Small machine shops lose coolant because way oil floats on the sump, turns it rancid and smokes at the tool. They need an electric disk skimmer: a turning disk dips into the tank, brings up the floating oil and sends it to a pail outside. It runs unattended, day and night, in oily, damp air, and is cleaned about once a week by people with a screwdriver.

It bolts to one long side of an open tank. The rim there is flat and 40 mm wide. It takes two 5/16 in bolts, 76 mm apart, on a line 25 mm from the rim's inner edge, anywhere along it. The opening is 700 mm long, and nothing can be fixed to its far side. One person lifts the skimmer on and off.

The maker is a sheet-metal shop. It can pay for one dedicated tool, and its assemblers should have nothing to adjust by feel.

| Need | Target or limit |
|---|---|
| Yearly volume | 1,500 |
| Oil removed, liquid at its highest | at least 5 L/h |
| Liquid surface below the rim | 180 to 220 mm |
| Tank floor below the rim | 300 mm |
| Height above the rim | at most 400 mm |
| Oil leaves beyond the rim's outer edge | at least 50 mm |
| Liquid temperature | 5 to 60 °C |
| Mass with cord | at most 8 kg |
| Supply | 110 V, 60 Hz, at most 0.6 A |
| Openings toward live parts | at most 5 mm wide |
| Hand leaning on any fixed part | 100 N, no lasting bend |
| Cost to make | at most 180 dollars |

**Design reasoning**

**How much disk the tank allows**

The removal rate and the liquid levels set the disk. I assume an oil film of 0.055 mm on each face, which a test must confirm. The bottom of the disk has to reach below the lowest surface, 220 mm down, and stay off the floor at 300 mm. I put it at 254 mm, so the dip is 34 to 74 mm.

A 450 mm disk looks handier. With its bottom at 254 mm its shaft would lie 29 mm below the rim, and the drive would hang inside the tank. At 7 rpm it would also lift only π(225² − 151²) × 2 × 0.055 × 420 turns an hour = 4.0 L/h. A 609.6 mm (24 in) disk puts the shaft 50.8 mm above the rim and lifts π(304.8² − 230.8²) × 2 × 0.055 × 420 = 5.75 L/h. Its top stands 355.6 mm above the rim, inside the 400 mm limit.

The mass limit settles the disk's material. A 3 mm steel disk of this size weighs 6.9 kg, which leaves 1.1 kg for everything else. HDPE sheet 12.7 mm thick weighs 3.5 kg and stands warm coolant. It is routed from stock sheet, with a bore, two screw holes and broken edges.

**Wiping both faces without adjustment**

Oil has to come off both faces on the side where the disk moves down. A rigid scraper on a spring needs a pivot, a spring and a setting. I prefer a flat blade that is its own spring: 1 mm acetal, screwed to a 45° wall, and cut long enough that the disk holds its edge about 5 mm aside. The free length beyond the washers is 44.9 mm, the mean width about 101 mm and the deflection square to the blade 6.4 mm. With E = 2,800 MPa the force square to the blade is 3 × 2,800 × 8.4 × 6.4 / 44.9³ = 5 N. A 2 mm blade would press eight times as hard. The assembler just drives the screws home.

The blade's edge is 127 mm wide and runs out past the rim. Its inner end reaches about 76 mm in from the rim on the front face and 79 mm on the rear, so the 74 mm dip is covered.

The disk meets the blade at about 45°, so it feels 5 / cos 45° = 7 N. With friction of 0.2 in the oil at about 0.27 m radius, two blades take 2 × 7 × 0.2 × 0.27 = 0.8 N·m. I order a gearmotor of 3 N·m at 7 rpm, which leaves room for drag in the liquid. A motor beside the disk with a chain would spare its bearings, but it adds a second shaft, bearings and a guard. The disk and hub weigh about 35 N, and I specify 50 N overhung, so the disk goes straight on the output shaft.

**Reaching the front face from one rim**

The front trough has no rim to stand on. A bracket over the top of the disk would be long and tall. Instead a post stands just beyond the disk's edge, 10.7 mm clear of it, and reaches forward past both faces. Its top bends over as a bridge 37.5 mm wide. The two wiper troughs lie against the bridge's sides and rest on saddles cut in the same sheet.

The disk slides in edgewise between the troughs and then moves back 8.35 mm onto the shaft. The front trough stands 10.15 mm from the seated disk, which leaves 1.8 mm for that. The rear trough stands 14.65 mm away. Nylon spacers 6.35 mm long under the front blade make up the difference at 45°, so one blade pattern serves both sides.

Both wiper troughs fall 10° and drop their oil into a larger discharge trough that crosses beneath them, also at 10°. Its open end is 64 mm beyond the rim's outer edge.

**Steel that must survive a hand**

The cost aim chooses painted mild steel over stainless, and the shop's trade chooses laser cutting and bending over a casting, which would use up the one tool. The rail is a single 3 mm blank: a 32 × 42 mm angle, a 120 mm wide plate for the motor, and a tail turned up as a strap for the discharge trough.

The worst place on the discharge trough is its capped front end, 106 mm from the middle of the tail. There 100 N twists the tail with 10.6 N·m, and 3 × 10,600 / (32 × 3²) = 110 MPa in shear, against about 136 MPa at yield. In 2 mm sheet it would be 248 MPa. But the 8.7 mm bolt hole leaves 23.3 mm of width, where the full twist would give 152 MPa. Unless the rim is shown to take enough of it, the tail needs a welded doubler.

On a wiper trough the worst place is the high end, 124 mm from the post. The post's section modulus is 37.5 × 4² / 6 = 100 mm³, which gives 124 MPa, plus about 8 MPa from the sideways lever. In 3 mm it would reach about 230 MPa, practically the 235 MPa yield. So the post alone is 4 mm.

**The drive and its cover**

The gearmotor's 28 mm spigot centres it in the plate, and four screws draw its bosses onto bare steel, which earths the frame. A turned aluminium hub stops against the shaft's shoulder, with a set screw on the flat. Its face is 38 mm across, so a tilt of 0.05 mm over its radius becomes 0.8 mm at the disk's rim. For that reason the bore and the disk face are cut in one chucking.

The one dedicated tool goes to the motor cover. A sheet box would need folded corners, many slots and its own earth bond. Moulded in flame-rated PA6, the cover insulates, and a straight-pull tool forms everything: 3.2 mm inlet slots in the back, and outlet notches at most 3.7 mm wide that run out to the rim.

Bought parts are the gearmotor with fan and thermal cut-out, a 12 × 22 × 7 shaft seal, the cord set, its terminals, cable tie and strain relief bushing, spacers, washers, screws and binding tape for the spare cord.

**Order of assembly**

Post, troughs and caps are welded to the rail, leak-tested and painted, with threads and earth seats masked. The seal is pressed into the gear case and the gearmotor is screwed to the plate. The cord is threaded through the loose cover and connected. The earth core is left longest so that it parts last. The cover slides home along the cord and is screwed on, and the bushing snaps in. Then come the hub, the disk and the blades, and last the tape round the spare cord.

**Check against the brief**

- Removal, 5 L/h: 5.75 L/h worked out at the highest level; to be tested, since the film is assumed. At the lowest level it falls to about 2.8 L/h.
- Liquid levels: met, with a dip of 34 to 74 mm.
- Tank floor: met, 46 mm clear.
- Rim and opening: met. The 32 mm rail lies within the 40 mm rim, the disk clears the rim's inner edge by 7.6 mm, and its 609.6 mm fit the 700 mm opening.
- Height: met, 355.6 mm.
- Oil beyond the rim: met, 64 mm against at least 50 mm.
- Liquid at 5 to 60 °C: to be tested, for disk flatness and blade force when warm.
- Mass: met, about 7.1 kg against 8 kg, with 0.2 kg of cord and plug included.
- Supply: not shown. I reckon with 0.5 A at 110 V against 0.6 A, but the motor's order names only 30 W and must name the current too.
- Openings: met, 3.7 mm at the widest against 5 mm.
- Hand load: open at the tail's bolt hole, as reckoned above, and to be tested elsewhere. The post stays below yield by the sum above; I estimate up to 155 MPa at the saddles and 120 MPa in the motor's plate.
- Day and night in oily, damp air: not shown. The fan draws it over the coil, so the motor's order must add continuous duty and suitable insulation.
- Weekly cleaning: met with a screwdriver, as six cross-recessed screws free the disk and both blades. How often their locking patches can be reused must be asked of the supplier.
- Cost: not costed; parts and hours must be priced against 180 dollars before release. Painted mild steel, one blade pattern, direct drive and a single mould serve it.
- Volume, 1,500 a year: one mould, with standard cutters and bending tools for the rest. No adjustment is needed at assembly.

Some weak spots stay open. Both bolts sit at the discharge end, so 100 N on the back of the cover twists the rail by an estimated 1 to 2° until it is let go. The blades will creep, perhaps to half their force, and are then turned over. The disk has no guard, but the motor's 3 N·m comes to only about 10 N at the rim. The motor's screws lie behind the disk, so the disk comes off first. There is no switch, and the skimmer must stay away from flammable liquids. The buyer has yet to be asked whether the open disk and the missing switch will do.

design.py (build123d, millimetres) builds the pieces and their assembly, and ends with product, the parts list, where each made piece names the folder of its shop programs. Its other words: bodies: what moves as one, the first standing still; joins: how the copies of a body hold; joints: a tree, each at 0 in the pose drawn; after: joints that move first; flexible: thin and springy; cables: drawn only; order: each copy with the way it comes from, and how far; show: about six seconds of the product at work; stands: false if it is held, hung or bolted down; mounted: what a wall, door or bench holds; along: threaded on before the wire is fixed; bends: pressed aside as the other moves; in_place: wound, tied or threaded where it sits; yearly: how many are made in a year; spec: the ratings, loads, sizes and flows of such a product; harnesses: wires and cables with their ends, holds and runs, cut to length.

FILE: design.py
"""Disk tramp oil skimmer, 24 in, upright as it is bolted to a tank."""

import math

from build123d import *


# Screws: thread diameter, pitch, pan head diameter and height (ASME B18.6.3)
NO8 = (4.17, 0.794, 8.2, 2.9)  # #8-32 UNC
NO10 = (4.83, 0.794, 9.5, 3.4)  # #10-32 UNF
NO8_CLEAR, NO10_CLEAR = 4.5, 5.1
SHORT_L, MIDDLE_L, LONG_L = 7.9, 12.7, 19.05  # 5/16, 1/2 and 3/4 in

# Disk and hub
DISK_D, DISK_T, EDGE = 609.6, 12.7, 0.5
DISK_BORE, DISK_SCREWS, DISK_TURN = 8.2, 25.4, 10
HUB_D, HUB_T, HUB_BORE = 38, 12, 7.94  # bore reamed 5/16 in H7
MOUNT_Z = 254  # 10 in reach below the tank's rim
AXIS_Z = DISK_D / 2
AXIS_UP = AXIS_Z - MOUNT_Z

# Frame: one sheet thickness and bend radius, but for the post; x from the shaft, RAIL_Y from the disk's middle, BOLT_Y from the rail's front face
T, BEND_R, CORNER_R = 3, 3, 2
RAIL_Y, RAIL_W, RAIL_H = 21, 32, 42
PLATE_W, PLATE_H, PLATE_R = 120, 133, 6  # the upright leg rises as the motor's plate
BOLT_D, BOLT_X, BOLT_Y, BOLT_PITCH = 8.7, 322, 18, 76  # for 5/16 in bolts
POST_X, POST_W, POST_T, POST_R = 319.5, 37.5, 4, 4
POST_TAB, SLOT_PLAY = 6, 0.2  # the post's tab is welded into the rail's bend relief and shuts it
BRIDGE_L = 28  # to the troughs' ends
SADDLE_IN, SADDLE_OUT, SADDLE_H = 8, 18, 34  # seats under the wiper troughs: out from the post's edges, and down from the bridge
STRAP_X, STRAP_H = 360, 42.5
FALL = 10  # slope of all troughs
WIPER_X, WIPER_UP, WIPER_L, WIPER_LEG = 194, 112, 150, 38
SPOUT_L, SPOUT_LEG, SPOUT_AHEAD = 190, 51, 91  # discharge trough, and its reach ahead of the strap

# Wiper blades: flat when free, drawn as they sit. The disk holds each edge 5 mm aside, so that it follows wobble and wear
BLADE_X, BLADE_PITCH, SCREW_ROW = 49, 63.5, 18  # the screws' place along the trough, and up its inner wall
BLADE_T, BLADE_W, BLADE_EDGE, BLADE_R = 1, 89, 127, 2  # the edge wipes the outer 3 in of the disk, its deepest dip
BLADE_SKIRT, BLADE_KNEE = 8, 22  # from the screws down to the drip edge, and up to where the horns begin
BOW, BOW_R = 16.5, 156  # the curve that the disk gives it above the washers, for about 5 N on the edge
SPACER_BORE, SPACER_D, SPACER_L, PAD_D, PAD_T = 4.3, 12.7, 6.35, 12, 1  # spacers, and the wide washers that spread the screws' grip

# Gearmotor: z from its mounting bosses to the rear, y up from the output shaft
SHAFT_D, SHAFT_FLAT, SHAFT_OUT, FLAT_L = 7.92, 3.2, 26, 18  # 5/16 in shaft end, ground to 0.312 in
JOURNAL_D, SPIGOT_D, SPIGOT_PLAY = 12, 28, 0.4  # the journal's shoulder stops the hub; the spigot centres the motor in the rail
MOTOR_HOLES_X, MOTOR_LOW, MOTOR_HIGH = 44, -16, 44
CASE_W, CASE_H, CASE_T, CASE_BOSS, CASE_THREAD = 64, 76, 18, 8, 12
STATOR_W, STATOR_H, STATOR_TOP, STATOR_Z, STACK = 61, 64, 22, 38, 16
COIL_W, COIL_OUT, COIL_BAR, TAB_L = 34, 10, 12, 8
ROTOR_UP, ROTOR_D, ROTOR_SHAFT, STUDS = 30, 30, 5, 48
FAN_D, FAN_Z, FAN_VANES, FAN_PITCH = 66, 80, 4, 25
SEAL_OD, SEAL_W = 22, 7  # DIN 3760 12 x 22 x 7, in an H8 bore of the spigot
TIE_W, TIE_H, TIE_L, TIE_SLOT = 5, 3.5, 9, (4, 1.8)  # cable tie bridge under the coil

# Motor box
BOX_W, BOX_R = 94, 6
BOX_H, BOX_L, BOX_UP = 121, 112, 19
WALL, DRAFT, BACK_R = 2.5, 1, 3
EAR_W, EAR_T, EAR_X, EAR_PITCH = 16, 3, 53, 84  # ears for the box screws
VENTS, VENT_W, VENT_L, VENT_PITCH, VENT_STEP, VENT_TURN = 7, 3.2, 38, 6.2, 6, 45
OUTLETS, OUTLET_W, OUTLET_L, OUTLET_PITCH = 7, 3.7, 14, 9  # air outlets, notched into the rim of each side wall

# Mains cord, hanked and taped as it is shipped; in use it is led away from the tank
CORD_UP, CORD_D, CORD_HOLE, CORD_FLATS = -26, 7.8, 14, 12.6
BUSH_HEAD, BUSH_OUT, BUSH_IN = 17, 7.2, 10.8
RING_T, WASHER_D, WASHER_T, WASHER_TEETH = 0.8, 9.5, 0.6, 8  # earth ring terminal and its lock washer
HANK_Y, HANK_Z, HANK_W, HANK_L, HANK_TURNS, LOOP_L = 200, 198, 80, 295, 3, 350
STRAND, TAPE_W, TAPE_T = 8, 6, 0.6
PLUG_W, PLUG_H, PLUG_BODY, PLUG_RELIEF, PLUG_RIBS = 26, 27, 26, 20, 4
PIN_PITCH, PIN_UP, EARTH_PIN_DOWN = 12.7, 5.2, 6.7  # NEMA 5-15P
PLUG_AT = (-45, 50, PLUG_H / 2)

SIN45 = math.sqrt(0.5)
SLOPE = math.tan(math.radians(FALL))
FRONT, REAR = 1, -1  # the way from each wiper trough toward the disk
KEEL_Y = {FRONT: RAIL_Y - POST_W - WIPER_LEG * SIN45, REAR: RAIL_Y + WIPER_LEG * SIN45}
BLADE_SEAT = {FRONT: T + SPACER_L, REAR: T}  # the front trough lies nearer the disk, so its blade stands on spacers
POST_H = WIPER_UP + WIPER_LEG * SIN45 * math.hypot(1, SLOPE) - (POST_X - POST_T / 2 - WIPER_X) * SLOPE  # to the bridge's middle
SEAT_H = {out: POST_H - POST_T / 2 * SLOPE - out * math.hypot(1, SLOPE) for out in (SADDLE_IN, SADDLE_OUT)}
BLADE_HOLES = (BLADE_X - BLADE_PITCH / 2, BLADE_X + BLADE_PITCH / 2)
BOLT_HOLES = [(BOLT_X, BOLT_Y), (BOLT_X - BOLT_PITCH, BOLT_Y)]
DISK_HOLES = [(s * DISK_SCREWS / 2, 0) for s in (-1, 1)]
MOTOR_HOLES = [(s * MOTOR_HOLES_X / 2, y) for y in (MOTOR_LOW, MOTOR_HIGH) for s in (-1, 1)]
BOX_HOLES = [(i * EAR_X, BOX_UP + j * EAR_PITCH / 2) for i in (-1, 1) for j in (-1, 1)]
SHOULDER_Z = DISK_T / 2 + HUB_T - RAIL_Y - T
COIL_UP = ROTOR_UP + STATOR_TOP - STATOR_H + COIL_BAR / 2
TAB_Z = STATOR_Z + STACK + COIL_OUT / 2
TIE = Pos(0, COIL_UP - COIL_BAR / 2 - COIL_OUT, STATOR_Z + STACK / 2)
EARTH = Location((CASE_W / 2, MOTOR_LOW, CASE_BOSS + CASE_T / 2), (0, -90, 0))
UP = (Align.CENTER, Align.CENTER, Align.MIN)
DOWN = (Align.CENTER, Align.CENTER, Align.MAX)


def angle(wide, high):
    """Section of sheet bent square, with its outer corner at the origin."""
    with BuildSketch() as section:
        Polygon((0, 0), (wide, 0), (wide, T), (T, T), (T, high), (0, high), align=None)
        fillet(section.vertices().sort_by_distance((T, T))[0], BEND_R)
        fillet(section.vertices().sort_by_distance((0, 0))[0], BEND_R + T)
    return section.sketch


def make_disk():
    with BuildPart() as disk:
        Cylinder(DISK_D / 2, DISK_T, align=UP)
        chamfer(disk.edges().filter_by(GeomType.CIRCLE), EDGE)
        Hole(DISK_BORE / 2)
        with Locations(*DISK_HOLES):
            Hole(NO10_CLEAR / 2)
    return disk.part


def make_hub():
    with BuildPart() as hub:
        Cylinder(HUB_D / 2, HUB_T, align=DOWN)
        Hole(HUB_BORE / 2)
        chamfer(hub.edges().filter_by(GeomType.CIRCLE), EDGE)
        with Locations(*DISK_HOLES):
            Hole(NO10[0] / 2)  # #10-32 for the disk
        with Locations(Location((0, 0, -HUB_T / 2), (-90, 0, 0))):
            Cylinder(NO10[0] / 2, HUB_D, align=UP, mode=Mode.SUBTRACT)  # #10-32 for the set screw
    return hub.part


def foot_cuts():
    """The bolt holes and the bend relief in the rail's flat leg."""
    with BuildSketch() as cuts:
        with Locations(*BOLT_HOLES):
            Circle(BOLT_D / 2)
        with Locations((POST_X - (POST_T - SLOT_PLAY) / 2, 0)):
            SlotCenterToCenter(2 * POST_TAB, POST_T + SLOT_PLAY, rotation=90)
    return cuts.sketch


def make_rail():
    with BuildPart() as rail:
        with BuildSketch(Plane.YZ.offset(-PLATE_W / 2)):
            add(angle(RAIL_W, RAIL_H))
        extrude(amount=PLATE_W / 2 + POST_X - POST_T)
        with BuildSketch(Plane.XZ):
            with Locations((0, RAIL_H)):
                Rectangle(PLATE_W, PLATE_H - RAIL_H, align=(Align.CENTER, Align.MIN))
        extrude(amount=-T)
        for corner in ((-PLATE_W / 2, T / 2, PLATE_H), (PLATE_W / 2, T / 2, PLATE_H), (PLATE_W / 2, T / 2, RAIL_H)):
            fillet(rail.edges().sort_by_distance(corner)[0], PLATE_R)
        with BuildSketch(Plane((STRAP_X, 0, 0), x_dir=(-1, 0, 0), z_dir=(0, 1, 0))):
            add(angle(STRAP_X - POST_X + POST_T, STRAP_H))  # the flat leg runs on and turns up as the strap
        extrude(amount=RAIL_W)
        with BuildSketch(Plane.YZ.offset(STRAP_X - T)):
            Polygon((0, STRAP_H), (RAIL_W, STRAP_H - RAIL_W * SLOPE), (RAIL_W, STRAP_H), align=None)
        extrude(amount=T, mode=Mode.SUBTRACT)  # its top sets the discharge trough's fall
        extrude(foot_cuts(), T, mode=Mode.SUBTRACT)
        with Locations(Location((0, 0, AXIS_UP), (90, 0, 0))):
            Hole((SPIGOT_D + SPIGOT_PLAY) / 2, T)
            with Locations(*MOTOR_HOLES):
                Hole(NO8_CLEAR / 2, T)
            with Locations(*BOX_HOLES):
                Hole(NO8[0] / 2, T)  # #8-32 for the box
        fillet(rail.edges().sort_by_distance((-PLATE_W / 2, RAIL_W, T / 2))[0], CORNER_R)
    return rail.part


def post_wings():
    """The tab and both saddles: x up the post, y from its rear edge to the front."""
    with BuildSketch() as wings:
        Polygon((SEAT_H[SADDLE_IN], 0), (POST_H - SADDLE_H, 0), (SEAT_H[SADDLE_OUT] - POST_T, -SADDLE_OUT),
                (SEAT_H[SADDLE_OUT], -SADDLE_OUT), (SEAT_H[SADDLE_IN], -SADDLE_IN), align=None)
        mirror(about=Plane.ZX.offset(POST_W / 2))
        Rectangle(RAIL_H, POST_TAB, align=(Align.MIN, Align.MAX))
    return wings.sketch


def make_post():
    """Its top is bent over as the bridge; each wiper trough lies on a saddle, with its edge against the bridge."""
    with BuildPart() as post:
        with BuildSketch(Plane.XZ):
            with BuildLine():
                FilletPolyline((0, 0), (0, POST_H), (BRIDGE_L, POST_H - BRIDGE_L * SLOPE), radius=POST_R + POST_T / 2)
            trace(line_width=POST_T)
        extrude(amount=POST_W, dir=(0, -1, 0))
        with BuildSketch(Plane((0, 0, 0), x_dir=(0, 0, 1), z_dir=(1, 0, 0))):
            add(post_wings())
        extrude(amount=POST_T / 2, both=True)
    return post.part


def trough(leg, length, screw_row=None):
    """A V channel along x; its cap takes up the first sheet thickness."""
    with BuildPart() as channel:
        with BuildSketch(Plane.YZ.offset(T)):
            add(angle(leg, leg))
        extrude(amount=length - T)
        for corner in ((length, leg, T / 2), (length, T / 2, leg)):
            fillet(channel.edges().sort_by_distance(corner)[0], CORNER_R)
        if screw_row:
            with Locations(*[(x, screw_row) for x in BLADE_HOLES]):
                Hole(NO8[0] / 2)  # #8-32 for the blade
    return channel.part


def make_front_trough():
    return trough(WIPER_LEG, WIPER_L, SCREW_ROW)


def make_rear_trough():
    return mirror(trough(WIPER_LEG, WIPER_L, SCREW_ROW), Plane.XZ)


def make_discharge_trough():
    return trough(SPOUT_LEG, SPOUT_L)


def cap(leg):
    with BuildPart() as plate:
        with BuildSketch() as outline:
            Polygon((0, 0), (leg, 0), (leg, T), (T, leg), (0, leg), align=None)
            fillet(outline.vertices().sort_by_distance((leg, leg))[:2], CORNER_R)
            fillet(outline.vertices().sort_by_distance((0, 0))[0], BEND_R + T)
        extrude(amount=T)  # without the dressed weld bead round its edge
    return plate.part


def make_wiper_cap():
    return cap(WIPER_LEG)


def make_discharge_cap():
    return cap(SPOUT_LEG)


def blade_outline(reach):
    """It fits either trough, either way up. The horn's edge falls steeply and passes inside the cap, which leads its oil into the trough."""
    side = [(BLADE_W / 2, -BLADE_SKIRT), (BLADE_W / 2, BLADE_KNEE), (BLADE_EDGE / 2, reach)]
    with BuildSketch() as outline:
        Polygon(*side, *[(-x, y) for x, y in reversed(side)], align=None)
        fillet(outline.vertices(), BLADE_R)
        with GridLocations(BLADE_PITCH, 0, 2, 1):
            Circle(NO8_CLEAR / 2, mode=Mode.SUBTRACT)
    return outline.sketch


def make_wiper_blade():
    with BuildPart() as blade:
        with BuildSketch(Plane.YZ):
            with BuildLine():
                seat = Line((-BLADE_SKIRT, 0), (PAD_D / 2, 0))
                bow = JernArc(seat @ 1, seat % 1, BOW_R, BOW)
            trace(line_width=BLADE_T)
        extrude(amount=BLADE_EDGE / 2, both=True)
        extrude(blade_outline((bow @ 1).X), BOW_R, both=True, mode=Mode.INTERSECT)
    return blade.part


def box_body(inset=0):
    """A drafted block from the rim to the rounded back."""
    with BuildPart() as body:
        with BuildSketch():
            with Locations((0, BOX_UP)):
                RectangleRounded(BOX_W - 2 * inset, BOX_H - 2 * inset, BOX_R - inset)
        extrude(amount=BOX_L - inset, taper=DRAFT)
        fillet(body.edges().group_by(Axis.Z)[-1], max(BACK_R - inset, WALL / 2))
    return body.part


def box_outside():
    with BuildPart() as body:
        add(box_body())
        with BuildSketch():
            with Locations((0, BOX_UP - EAR_PITCH / 2), (0, BOX_UP + EAR_PITCH / 2)):
                RectangleRounded(PLATE_W, EAR_W, PLATE_R)
        extrude(amount=EAR_T)
        fillet([e for e in body.edges().filter_by(Axis.Y).group_by(Axis.Z)[1] if abs(e.center().X) < BOX_W / 2], WALL / 2)
    return body.part


def make_motor_box():
    """The fan draws air in at the back and drives it over the motor and out at the sides, behind the rail's plate."""
    with BuildPart() as box:
        add(box_outside())
        add(box_body(WALL), mode=Mode.SUBTRACT)
        with Locations(*BOX_HOLES):
            Hole(NO8_CLEAR / 2)
        with BuildSketch(Plane.XY.offset(BOX_L)):
            with Locations((0, CORD_UP)):  # double-D hole of the strain relief bushing
                Circle(CORD_HOLE / 2)
                Rectangle(CORD_HOLE, CORD_FLATS, mode=Mode.INTERSECT)
            for k in range(-(VENTS // 2), VENTS // 2 + 1):
                with Locations(Pos(0, ROTOR_UP) * Rot(Z=VENT_TURN) * Pos(0, k * VENT_PITCH)):
                    SlotOverall(VENT_L - abs(k) * VENT_STEP, VENT_W)
        extrude(amount=-WALL, mode=Mode.SUBTRACT)
        with BuildSketch(Plane.YZ) as outlets:
            with Locations((BOX_UP, OUTLET_L / 2)):
                with GridLocations(OUTLET_PITCH, 0, OUTLETS, 1):
                    Trapezoid(OUTLET_W, OUTLET_L, 90 - DRAFT)
            fillet(outlets.vertices().group_by(Axis.Y)[-1], WALL / 2)
        extrude(amount=BOX_W, both=True, mode=Mode.SUBTRACT)
    return box.part


def make_gear_case():
    with BuildPart() as case:
        with BuildSketch(Plane.XY.offset(CASE_BOSS)):
            with Locations((0, (MOTOR_LOW + MOTOR_HIGH) / 2)):
                RectangleRounded(CASE_W, CASE_H, 4)
        extrude(amount=CASE_T)
        with Locations(*MOTOR_HOLES):
            Cylinder(5, CASE_BOSS, align=UP)
        with Locations((0, 0, -T)):
            Cylinder(SPIGOT_D / 2, T + CASE_BOSS, align=UP)
            Cylinder(SEAL_OD / 2, SEAL_W, align=UP, mode=Mode.SUBTRACT)
        chamfer(case.edges().group_by(Axis.Z)[0], EDGE)
        with Locations(*map(Pos, MOTOR_HOLES), EARTH):
            Cylinder(NO8[0] / 2, CASE_THREAD, align=UP, mode=Mode.SUBTRACT)  # #8-32
        with Locations(*[(s * STUDS / 2, ROTOR_UP, STATOR_Z) for s in (-1, 1)]):
            Cylinder(4, STATOR_Z - CASE_BOSS - CASE_T, align=DOWN)  # pillars under the stator
        Cylinder(JOURNAL_D / 2 + 0.02, CASE_BOSS + CASE_T - 2, align=UP, mode=Mode.SUBTRACT)
        with Locations((0, ROTOR_UP, CASE_BOSS + CASE_T)):
            Hole(ROTOR_SHAFT / 2 + 0.02, CASE_T / 2)
    return case.part


def make_motor_stator():
    with BuildPart() as stator:
        with BuildSketch(Plane.XY.offset(STATOR_Z)):
            with Locations((0, ROTOR_UP + STATOR_TOP - STATOR_H / 2)):
                RectangleRounded(STATOR_W, STATOR_H, 4)
            with Locations((0, ROTOR_UP)):
                Circle(ROTOR_D / 2, mode=Mode.SUBTRACT)
            with Locations((0, COIL_UP + (COIL_BAR + COIL_OUT) / 2)):
                Rectangle(COIL_W, COIL_OUT, mode=Mode.SUBTRACT)
        extrude(amount=STACK)
        with Locations((0, ROTOR_UP, STATOR_Z + STACK)):  # rear bearing bracket
            Box(STUDS + 10, 13, 5, align=UP)
            Cylinder(8, 14, align=UP)
            Hole(ROTOR_SHAFT / 2 + 0.02)
    return stator.part


def make_motor_coil():
    with BuildPart() as coil:
        with Locations((0, COIL_UP, STATOR_Z + STACK / 2)):
            Box(COIL_W, COIL_BAR + 2 * COIL_OUT, STACK + 2 * COIL_OUT)
            fillet(coil.edges().filter_by(Axis.X), 5)
            Box(COIL_W, COIL_BAR, STACK, mode=Mode.SUBTRACT)
        with Locations((0, COIL_UP, TAB_Z)):
            Box(COIL_W + 2 * TAB_L, 6.3, 0.8)  # 1/4 in quick-connect tabs
        with Locations(TIE * Rot(X=90)):
            Box(TIE_W, TIE_L, TIE_H, align=UP)
            Box(TIE_W, *TIE_SLOT, align=UP, mode=Mode.SUBTRACT)
    return coil.part


def make_rotor_with_fan():
    with BuildPart() as rotor:
        with Locations((0, 0, STATOR_Z + STACK / 2)):
            Cylinder(ROTOR_D / 2 - 0.3, STACK - 0.4)
        with Locations((0, 0, FAN_Z)):
            Cylinder(ROTOR_SHAFT / 2, FAN_Z - CASE_BOSS - CASE_T / 2 - 0.2, align=DOWN)
            Cylinder(8, 10)
        with BuildSketch(*[Pos(Z=FAN_Z) * Rot(Z=a) * Rot(X=FAN_PITCH) for a in range(0, 360, 360 // FAN_VANES)]) as vane:
            Polygon((6, -4), (FAN_D / 2 - 2, -14), (FAN_D / 2 - 2, 14), (6, 4), align=None)
            fillet(vane.vertices().group_by(Axis.X)[-1], 5)
        extrude(amount=0.5, both=True)
    return rotor.part


def make_output_shaft():
    with BuildPart() as shaft:
        with Locations((0, 0, SHOULDER_Z)):
            Cylinder(JOURNAL_D / 2, CASE_BOSS + CASE_T - 2.1 - SHOULDER_Z, align=UP)
        chamfer(shaft.edges().sort_by(Axis.Z)[0], EDGE)
        with Locations((0, 0, -SHAFT_OUT)):
            Cylinder(SHAFT_D / 2, SHAFT_OUT, align=UP)
            chamfer(shaft.edges().sort_by(Axis.Z)[0], EDGE)
            with Locations((0, SHAFT_FLAT + SHAFT_D / 2)):
                Box(SHAFT_D, SHAFT_D, FLAT_L, align=UP, mode=Mode.SUBTRACT)
    return shaft.part


def make_shaft_seal():
    """The sprung lip and the open side face the oil, at +z."""
    lip, rim = JOURNAL_D / 2, SEAL_OD / 2
    with BuildPart() as seal:
        with BuildSketch(Plane.XZ):
            Polygon((lip + 1.5, 0), (rim, 0), (rim, SEAL_W - 0.7), (rim - 0.5, SEAL_W), (rim - 2, SEAL_W), (rim - 2, 2), (lip + 2.5, 2),
                    (lip + 2.5, SEAL_W - 0.4), (lip + 1.5, SEAL_W - 0.4), (lip, SEAL_W - 2), (lip + 1.5, 2), align=None)
        revolve(axis=Axis.Z)
    return seal.part


def make_spacer(length, outside=SPACER_D):
    with BuildPart() as spacer:
        Cylinder(outside / 2, length, align=UP)
        Hole(SPACER_BORE / 2)
    return spacer.part


def make_cord_bushing():
    with BuildPart() as bushing:
        Cylinder(CORD_HOLE / 2 - 0.1, WALL + 0.1, align=DOWN)
        with Locations((0, 0, -BUSH_IN)):
            Cone(CORD_HOLE / 2 - 0.9, CORD_HOLE / 2 + 0.5, BUSH_IN - WALL - 0.1, align=UP)  # snaps behind the wall
        Box(BUSH_HEAD, CORD_FLATS - 0.2, 2 * BUSH_IN, mode=Mode.INTERSECT)
        with BuildSketch():
            Circle(BUSH_HEAD / 2)
            Rectangle(BUSH_HEAD, BUSH_HEAD - 2, mode=Mode.INTERSECT)
        extrude(amount=BUSH_OUT)
        fillet(bushing.edges().group_by(Axis.Z)[-1], 0.8)
        Hole(CORD_D / 2)
    return bushing.part


def make_hank_tape():
    with BuildPart() as tape:
        with BuildSketch():
            RectangleRounded(2 * (STRAND + TAPE_T), HANK_TURNS * STRAND + 2 * TAPE_T, STRAND / 2 + TAPE_T)
            RectangleRounded(2 * STRAND, HANK_TURNS * STRAND, STRAND / 2, mode=Mode.SUBTRACT)
        extrude(amount=TAPE_W / 2, both=True)
    return tape.part


def make_plug():
    with BuildPart() as plug:
        with BuildSketch():
            RectangleRounded(PLUG_W, PLUG_H, 8)
        with BuildSketch(Plane.XY.offset(PLUG_BODY)):
            RectangleRounded(CORD_D + 9, CORD_D + 9, 6)
        loft()
        Cylinder(CORD_D / 2 + 1, PLUG_BODY + PLUG_RELIEF, align=UP)
        with Locations(*[(0, 0, PLUG_BODY + (k + 1) * PLUG_RELIEF / PLUG_RIBS) for k in range(PLUG_RIBS)]):
            Cylinder(CORD_D / 2 + 2, 3, align=DOWN)  # ribs of the bend relief
    return plug.part


def make_plug_pins():
    """NEMA 5-15P: two blades and the earth pin."""
    with BuildPart() as pins:
        with Locations((-PIN_PITCH / 2, PIN_UP), (PIN_PITCH / 2, PIN_UP)):
            Box(1.5, 6.35, 17.5, align=DOWN)
        with Locations((0, -EARTH_PIN_DOWN)):
            Cylinder(4.75 / 2, 20.6, align=DOWN)
        fillet(pins.edges().sort_by(Axis.Z)[0], 1.9)
    return pins.part


def make_screw(size, length):
    """A cross-recessed pan head screw."""
    d, _, head_d, head_h = size
    with BuildPart() as screw:
        Cylinder(head_d / 2, head_h, align=UP)
        fillet(screw.edges().sort_by(Axis.Z)[-1], 0.7 * head_h)
        Cylinder(d / 2, length, align=DOWN)
        chamfer(screw.edges().sort_by(Axis.Z)[0], EDGE)
        with BuildSketch(Plane.XZ, Plane.YZ):
            Polygon((0, 0.2), (0.55 * d, head_h), (-0.55 * d, head_h), align=None)
        extrude(amount=d / 9, both=True, mode=Mode.SUBTRACT)
    return screw.part


def make_earth_lock_washer():
    with BuildPart() as washer:
        with BuildSketch():
            Circle(WASHER_D / 2)
            Circle(NO8_CLEAR / 2, mode=Mode.SUBTRACT)
            with PolarLocations(WASHER_D / 2, WASHER_TEETH):
                Rectangle(2.4, 1.4, mode=Mode.SUBTRACT)
        extrude(amount=WASHER_T)
    return washer.part


def make_set_screw():
    with BuildPart() as screw:
        Cylinder(NO10[0] / 2, MIDDLE_L, align=UP)
        chamfer(screw.edges().sort_by(Axis.Z)[0], 1)
        with BuildSketch(Plane.XY.offset(MIDDLE_L)):
            RegularPolygon(1.2, 6, major_radius=False)  # 3/32 in key
        extrude(amount=-3, mode=Mode.SUBTRACT)
    return screw.part


# Places
FACE = Location((0, DISK_T / 2, AXIS_Z), (90, 0, DISK_TURN))  # between disk and hub, z to the front
MOTOR = Location((0, RAIL_Y + T, AXIS_Z), (-90, 0, 180))  # on the rail's back, z to the rear
BUSH = MOTOR * Pos(0, CORD_UP, BOX_L)
HANK, PLUG = Pos(0, HANK_Y, HANK_Z), Location(PLUG_AT, (-90, 0, 180))
WIPER = {s: Location((WIPER_X, y, MOUNT_Z + WIPER_UP), (0, FALL, 0)) for s, y in KEEL_Y.items()}
ROW = {s: WIPER[s] * Rot(X=45 * s) * Pos(Y=s * SCREW_ROW) for s in WIPER}  # the blade screws' line on the inner wall
KEEL_ROUND = (BEND_R + T) * (1 / SIN45 - 1)
SPOUT = Pos(STRAP_X - T / 2, RAIL_Y, MOUNT_Z + STRAP_H) * Rot(Z=90) * Rot(Y=FALL) * Pos(-SPOUT_AHEAD, 0, -KEEL_ROUND) * Rot(X=45)

if __name__ == "__main__":
    wiper_cap, blade, pad = make_wiper_cap(), make_wiper_blade(), make_spacer(PAD_T, PAD_D)
    short_screw, middle_screw, long_screw = (make_screw(NO8, length) for length in (SHORT_L, MIDDLE_L, LONG_L))
    spacer, disk_screw = make_spacer(SPACER_L), make_screw(NO10, LONG_L)
    assembly = Compound(children=[
        Pos(0, RAIL_Y, MOUNT_Z) * make_rail(),  # Rail-1
        Pos(POST_X - POST_T / 2, RAIL_Y, MOUNT_Z) * make_post(),  # Post-1
        WIPER[FRONT] * Rot(X=45) * make_front_trough(),  # Front trough-1
        WIPER[REAR] * Rot(X=-45) * make_rear_trough(),  # Rear trough-1
        *[WIPER[s] * Rot(X=45) * Plane.YZ.location * wiper_cap for s in WIPER],  # Wiper cap
        SPOUT * make_discharge_trough(),  # Discharge trough-1
        SPOUT * Plane.YZ.location * make_discharge_cap(),  # Discharge cap-1
        *[ROW[s] * Pos(BLADE_X, 0, BLADE_SEAT[s] + BLADE_T / 2) * Rot(Z=90 - 90 * s) * blade for s in ROW],  # Wiper blade
        *[ROW[FRONT] * Pos(x, 0, T) * spacer for x in BLADE_HOLES],  # Blade spacer
        *[ROW[s] * Pos(x, 0, BLADE_SEAT[s] + BLADE_T) * pad for s in ROW for x in BLADE_HOLES],  # Blade washer
        *[ROW[FRONT] * Pos(x, 0, BLADE_SEAT[FRONT] + BLADE_T + PAD_T) * long_screw for x in BLADE_HOLES],  # Front blade screw
        *[ROW[REAR] * Pos(x, 0, BLADE_SEAT[REAR] + BLADE_T + PAD_T) * short_screw for x in BLADE_HOLES],  # Rear blade screw
        FACE * make_disk(),  # Disk-1
        FACE * make_hub(),  # Hub-1
        FACE * Location((0, SHAFT_FLAT, -HUB_T / 2), (-90, 0, 0)) * make_set_screw(),  # Set screw-1
        *[FACE * Pos(*p, DISK_T) * disk_screw for p in DISK_HOLES],  # Disk screw
        MOTOR * make_motor_box(),  # Motor box-1
        *[MOTOR * Pos(*p, EAR_T) * short_screw for p in BOX_HOLES],  # Box screw
        *[MOTOR * Location((*p, -T), (180, 0, 0)) * middle_screw for p in MOTOR_HOLES],  # Motor screw
        MOTOR * Location((0, 0, SEAL_W - T), (180, 0, 0)) * make_shaft_seal(),  # Shaft seal-1
        MOTOR * make_gear_case(),  # Gear case-1
        MOTOR * make_motor_stator(),  # Motor stator-1
        MOTOR * make_motor_coil(),  # Motor coil-1
        MOTOR * Pos(Y=ROTOR_UP) * make_rotor_with_fan(),  # Rotor with fan-1
        MOTOR * Rot(Z=-DISK_TURN) * make_output_shaft(),  # Output shaft-1
        MOTOR * EARTH * Pos(Z=-RING_T - WASHER_T) * make_earth_lock_washer(),  # Earth lock washer-1
        MOTOR * EARTH * Location((0, 0, -RING_T - WASHER_T), (180, 0, 0)) * short_screw,  # Earth screw-1
        BUSH * make_cord_bushing(),  # Cord bushing-1
        HANK * make_hank_tape(),  # Hank tape-1
        PLUG * make_plug(),  # Plug-1
        PLUG * make_plug_pins(),  # Plug pins-1
    ])


def at(place, x=0, y=0, z=0):
    return list((place * Pos(x, y, z)).position)


def thread(size, start, end, male=False):
    return {"male": male, "d": size[0], "pitch": size[1], "from": start, "to": end}


def bought_screw(name, size, tip):
    return {"bought": name, "material": "stainless steel 304", "finish": "stainless steel", "threads": [thread(size, [0, 0, 0], [0, 0, tip], True)]}


def frame_piece(folder, tapped=()):
    return {"folder": folder, "material": "mild steel S235", "finish": "#0456cc paint", "threads": [thread(NO8, *ends) for ends in tapped]}


def put(name, count=1, way=None, travel=30):
    return {"put": [f"{name}-{k + 1}" for k in range(count)], **({"from": list(way), "travel": travel} if way else {})}


VOLTS, AMPS, WATTS, DISK_RPM, ROTOR_RPM = 110, 0.5, 30, 7, 3000
TORQUE, DRAG, SHOW_S = 3, 0.8, 6  # N m that the motor gives and that blades and liquid take; seconds
GEARMOTOR = f"shaded-pole gear motor {VOLTS} V 60 Hz, {WATTS} W, {DISK_RPM} rpm clockwise, {TORQUE} N m, 50 N overhung, shaft stepped to 5/16 in, with fan and thermal cut-out"
CORD_SET = "NEMA mains plug 5-15P, 2.4 m oil-resistant cord SJTOW 18/3, 10 A"
BLADE_THREADS = {s: [([x, s * SCREW_ROW, T], [x, s * SCREW_ROW, 0]) for x in BLADE_HOLES] for s in WIPER}
HAND = 100  # newtons of a hand that leans on what stands out
LEANED_ON = {"Front trough-1": at(WIPER[FRONT], 2 * T, 0, 2 * T), "Rear trough-1": at(WIPER[REAR], 2 * T, 0, 2 * T),
             "Discharge trough-1": at(SPOUT, SPOUT_L, T, T), "Motor box-1": at(MOTOR, 0, BOX_UP + BOX_H / 2, BOX_L - BOX_R)}
AHEAD, BEHIND, ABOVE, BELOW = (0, -1, 0), (0, 1, 0), (0, 0, 1), (0, 0, -1)
STRANDS, LOOPS = {}, []
for k in range(2 * HANK_TURNS):  # the cord runs down through the tape, loops, and comes back up beside itself
    way, y = (1 if k % 2 else -1), (k // 2 - (HANK_TURNS - 1) / 2) * STRAND
    STRANDS[f"hank{k}"] = {"by": "tape", "on": "Hank tape-1", "at": at(HANK, way * STRAND / 2, y), "along": [0, 0, way]}
    if k:
        bight = [(-HANK_W / 2, (HANK_L - HANK_W) / 2), (0, HANK_L / 2), (HANK_W / 2, (HANK_L - HANK_W) / 2)]
        LOOPS += [LOOP_L, *(at(HANK, way * x, y, -way * z) for x, z in bight), f"hank{k}"]
TAIL = [at(HANK, -HANK_W / 2, HANK_W / 3, HANK_W), at(HANK, -HANK_W, 0, -HANK_W)]

product = {
    "name": "Disk tramp oil skimmer, 24 in",
    "yearly": 1500,
    "pieces": {
        "Rail": frame_piece("rail", [([x, T, AXIS_UP + y], [x, 0, AXIS_UP + y]) for x, y in BOX_HOLES]),
        "Post": frame_piece("post"),
        "Front trough": frame_piece("front_trough", BLADE_THREADS[FRONT]),
        "Rear trough": frame_piece("rear_trough", BLADE_THREADS[REAR]),
        "Wiper cap": frame_piece("wiper_cap"),
        "Discharge trough": frame_piece("discharge_trough"),
        "Discharge cap": frame_piece("discharge_cap"),
        "Wiper blade": {"folder": "wiper_blade", "material": "acetal (POM)", "finish": "#ece8d4 plastic", "flexible": True},
        "Disk": {"folder": "disk", "material": "HDPE", "finish": "#302f29 plastic"},
        "Hub": {"folder": "hub", "material": "aluminium 6061-T6", "finish": "aluminium",
                "threads": [*(thread(NO10, [*p, 0], [*p, -HUB_T]) for p in DISK_HOLES),
                            thread(NO10, [0, HUB_D / 2, -HUB_T / 2], [0, HUB_BORE / 2, -HUB_T / 2])]},
        "Motor box": {"folder": "motor_box", "material": "PA6 V0", "finish": "#2330b4 plastic"},
        "Gear case": {"bought": GEARMOTOR, "material": "zinc", "finish": "zinc", "grams": 380,
                      "threads": [thread(NO8, at(p), at(p, z=CASE_THREAD)) for p in (*map(Pos, MOTOR_HOLES), EARTH)]},
        "Motor stator": {"bought": GEARMOTOR, "material": "electrical steel", "finish": "grey steel", "grams": 370},
        "Motor coil": {"bought": GEARMOTOR, "material": "copper wire", "finish": "white tape", "grams": 160},
        "Rotor with fan": {"bought": GEARMOTOR, "material": "steel", "finish": "steel", "grams": 100},
        "Output shaft": {"bought": GEARMOTOR, "material": "steel", "finish": "steel", "grams": 20},
        "Shaft seal": {"bought": "rotary shaft seal 12 x 22 x 7, type A, nbr", "material": "rubber NBR", "finish": "black rubber", "grams": 5},
        "Blade spacer": {"bought": "round nylon spacer #8 x 1/4 in, outside 1/2 in", "material": "PA6", "finish": "natural white nylon"},
        "Blade washer": {"bought": "large washer M4, ISO 7093, stainless", "material": "stainless steel 304", "finish": "stainless steel"},
        "Cord bushing": {"bought": "strain relief bushing, hole 14 x 12.6, round cord 8", "material": "PA6", "finish": "black plastic", "grams": 2},
        "Hank tape": {"bought": "PVC binding tape, 6 mm", "material": "PVC", "finish": "#2a8be0 plastic", "flexible": True},
        "Plug": {"bought": CORD_SET, "material": "PVC", "finish": "black plastic", "grams": 20},
        "Plug pins": {"bought": CORD_SET, "material": "brass", "finish": "brass", "grams": 7},
        "Disk screw": bought_screw("pan head screw #10-32 x 3/4 in, cross recess, locking patch", NO10, -LONG_L),
        "Set screw": bought_screw("cup point set screw #10-32 x 1/2 in, locking patch", NO10, MIDDLE_L),
        "Front blade screw": bought_screw("pan head screw #8-32 x 3/4 in, cross recess, locking patch", NO8, -LONG_L),
        "Rear blade screw": bought_screw("pan head screw #8-32 x 5/16 in, cross recess, locking patch", NO8, -SHORT_L),
        "Box screw": bought_screw("pan head screw #8-32 x 5/16 in, cross recess, locking patch", NO8, -SHORT_L),
        # The motor screws draw the gear case's bosses onto bare seats inside the box, which earths the frame
        "Motor screw": bought_screw("pan head screw #8-32 x 1/2 in, cross recess, locking patch", NO8, -MIDDLE_L),
        "Earth screw": bought_screw("pan head screw #8-32 x 5/16 in, cross recess", NO8, -SHORT_L),
        "Earth lock washer": {"bought": "external tooth lock washer #8", "material": "stainless steel 304", "finish": "stainless steel"},
    },
    "bodies": {"frame": ["Rail-1"], "disk": ["Disk-1", "Hub-1", "Set screw-1", "Disk screw-1", "Disk screw-2", "Output shaft-1"], "rotor": ["Rotor with fan-1"]},
    "joins": [  # MIG welds: oil-tight round the caps, and all along the bridge and the saddles; their beads are left off
        ["Post-1", "Rail-1", "weld"], ["Front trough-1", "Post-1", "weld"], ["Rear trough-1", "Post-1", "weld"],
        ["Wiper cap-1", "Front trough-1", "weld"], ["Wiper cap-2", "Rear trough-1", "weld"],
        ["Discharge trough-1", "Rail-1", "weld"], ["Discharge cap-1", "Discharge trough-1", "weld"],
        ["Shaft seal-1", "Gear case-1", "press"], ["Cord bushing-1", "Motor box-1", "snap"],
    ],
    "joints": [
        {"name": "motor", "type": "hinge", "on": "frame", "moves": "rotor", "at": at(MOTOR, 0, ROTOR_UP, STATOR_Z), "axis": BEHIND},
        {"name": "disk", "type": "hinge", "on": "frame", "moves": "disk", "at": at(MOTOR, z=CASE_BOSS), "axis": BEHIND},
    ],
    "bends": [["Wiper blade-1", "Disk-1"], ["Wiper blade-2", "Disk-1"]],
    "harnesses": [{
        "name": "Mains cord", "after": "Plug-1",  # it is threaded through the loose box first, which then slides home along it
        "ends": {
            "plug": {"on": "Plug pins-1", "drawn": "Plug-1", "by": "mould", "at": at(PLUG, z=PLUG_BODY + PLUG_RELIEF), "out": Plane(PLUG).z_dir},
            "strip": {"by": "strip", "at": at(BUSH, z=-BUSH_IN - 4), "along": AHEAD},
            "live": {"on": "Motor coil-1", "by": "flag 6.3", "at": at(MOTOR, -(COIL_W + TAB_L) / 2, COIL_UP - 2, TAB_Z), "out": BELOW, "row": [1, 0, 0]},
            "neutral": {"on": "Motor coil-1", "by": "flag 6.3", "at": at(MOTOR, (COIL_W + TAB_L) / 2, COIL_UP - 2, TAB_Z), "out": BELOW, "row": [1, 0, 0]},
            "earth": {"on": "Earth screw-1", "by": "ring M4", "at": at(MOTOR * EARTH), "out": BEHIND, "row": [-1, 0, 0], "after": "Earth screw-1"},
        },
        "holds": {"grip": {"by": "Cord bushing-1", "at": at(BUSH), "along": AHEAD, "after": "Cord bushing-1"},
                  "tie": {"tie": "Motor coil-1", "at": at(MOTOR * TIE, y=-TIE_H - 2.7), "along": AHEAD}, **STRANDS},
        "runs": [["strip", 15, "grip", 116, "hank0", *LOOPS, 440, *TAIL, "plug"],
                 {"via": ["strip", 52, "tie"], "cover": "twisted"},  # the cores pass under the fan with no slack
                 ["tie", 50, "live"], ["tie", 50, "neutral"], ["tie", 90, "earth"]],  # the earth core goes taut last
        "cables": [{"kind": "3x0.82 SJTOW mains cord", "d": CORD_D, "from": "plug", "to": "strip",
                    "cores": [["L", "1", "1", "black", AMPS], ["N", "2", "2", "white", AMPS], ["PE", "3", "3", "green", 0]]}],
        "wires": [["L", "strip.1", "live.1", "AWG18 black", AMPS], ["N", "strip.2", "neutral.1", "AWG18 white", AMPS], ["PE", "strip.3", "earth.1", "AWG18 green"]],
    }],
    "order": [
        put("Rail"), put("Post", 1, AHEAD), put("Discharge trough", 1, (1, 0, 1), 100), put("Discharge cap", 1, AHEAD),
        put("Front trough", 1, ABOVE, 60), put("Rear trough", 1, ABOVE, 60), put("Wiper cap", 2, (-1, 0, 0)),
        {"group": "drive", "steps": [{"put": ["Gear case-1", "Motor stator-1", "Motor coil-1", "Rotor with fan-1", "Output shaft-1"]}, put("Shaft seal", 1, AHEAD, 40)]},
        {"put": ["@drive"], "from": BEHIND, "travel": 60}, put("Motor screw", 4, AHEAD),
        {"put": ["Plug-1", "Plug pins-1"], "from": ABOVE, "travel": 30},  # the plug comes moulded on the cord
        put("Earth lock washer", 1, (-1, 0, 0)), put("Earth screw", 1, (-1, 0, 0)),
        put("Motor box", 1, BEHIND, 110), put("Box screw", 4, BEHIND, 120), put("Cord bushing", 1, BEHIND),
        put("Hub", 1, AHEAD), put("Set screw", 1, Plane(FACE).y_dir),
        {"put": ["Disk-1"], "path": [[0, -9.25, 0], [-200, 0, 0]]}, put("Disk screw", 2, AHEAD),
        put("Blade spacer", 2, Plane(ROW[FRONT]).z_dir),
        {"put": ["Wiper blade-1"], "from": Plane(ROW[FRONT]).z_dir, "travel": 50},
        {"put": ["Blade washer-1", "Blade washer-2"], "from": Plane(ROW[FRONT]).z_dir, "travel": 30}, put("Front blade screw", 2, Plane(ROW[FRONT]).z_dir),
        {"put": ["Wiper blade-2"], "from": Plane(ROW[REAR]).z_dir, "travel": 50},
        {"put": ["Blade washer-3", "Blade washer-4"], "from": Plane(ROW[REAR]).z_dir, "travel": 30}, put("Rear blade screw", 2, Plane(ROW[REAR]).z_dir),
        {"put": ["Hank tape-1"], "in_place": "wound"},
    ],
    "show": [{"move": {"motor": 360 * ROTOR_RPM * SHOW_S / 60, "disk": 360 * DISK_RPM * SHOW_S / 60}, "seconds": SHOW_S, "steady": True}],
    "stands": False,
    "mounted": ["Rail-1"],
    "spec": {"volts": VOLTS, "watts": WATTS, "size": [700, None, DISK_D], "grams": 6900, "mates": [["Rail-1", f"holes {BOLT_PITCH}"]],
             "work": [{"drive": "disk", "by": "motor", "out": "disk", "travel": 360, "newtons": 1000 * DRAG, "rated": 1000 * TORQUE}],
             "flows": [{"of": "air", "in": at(MOTOR, 0, ROTOR_UP, BOX_L - 2 * WALL), "out": at(MOTOR, BOX_W / 2 - 2 * WALL, BOX_UP, OUTLET_L / 2)}],
             "loads": [{"joint": "disk", "newton_metres": TORQUE},
                       *({"on": copy, "newtons": HAND, "way": [0, 0, -1], "at": point} for copy, point in LEANED_ON.items())]},
}
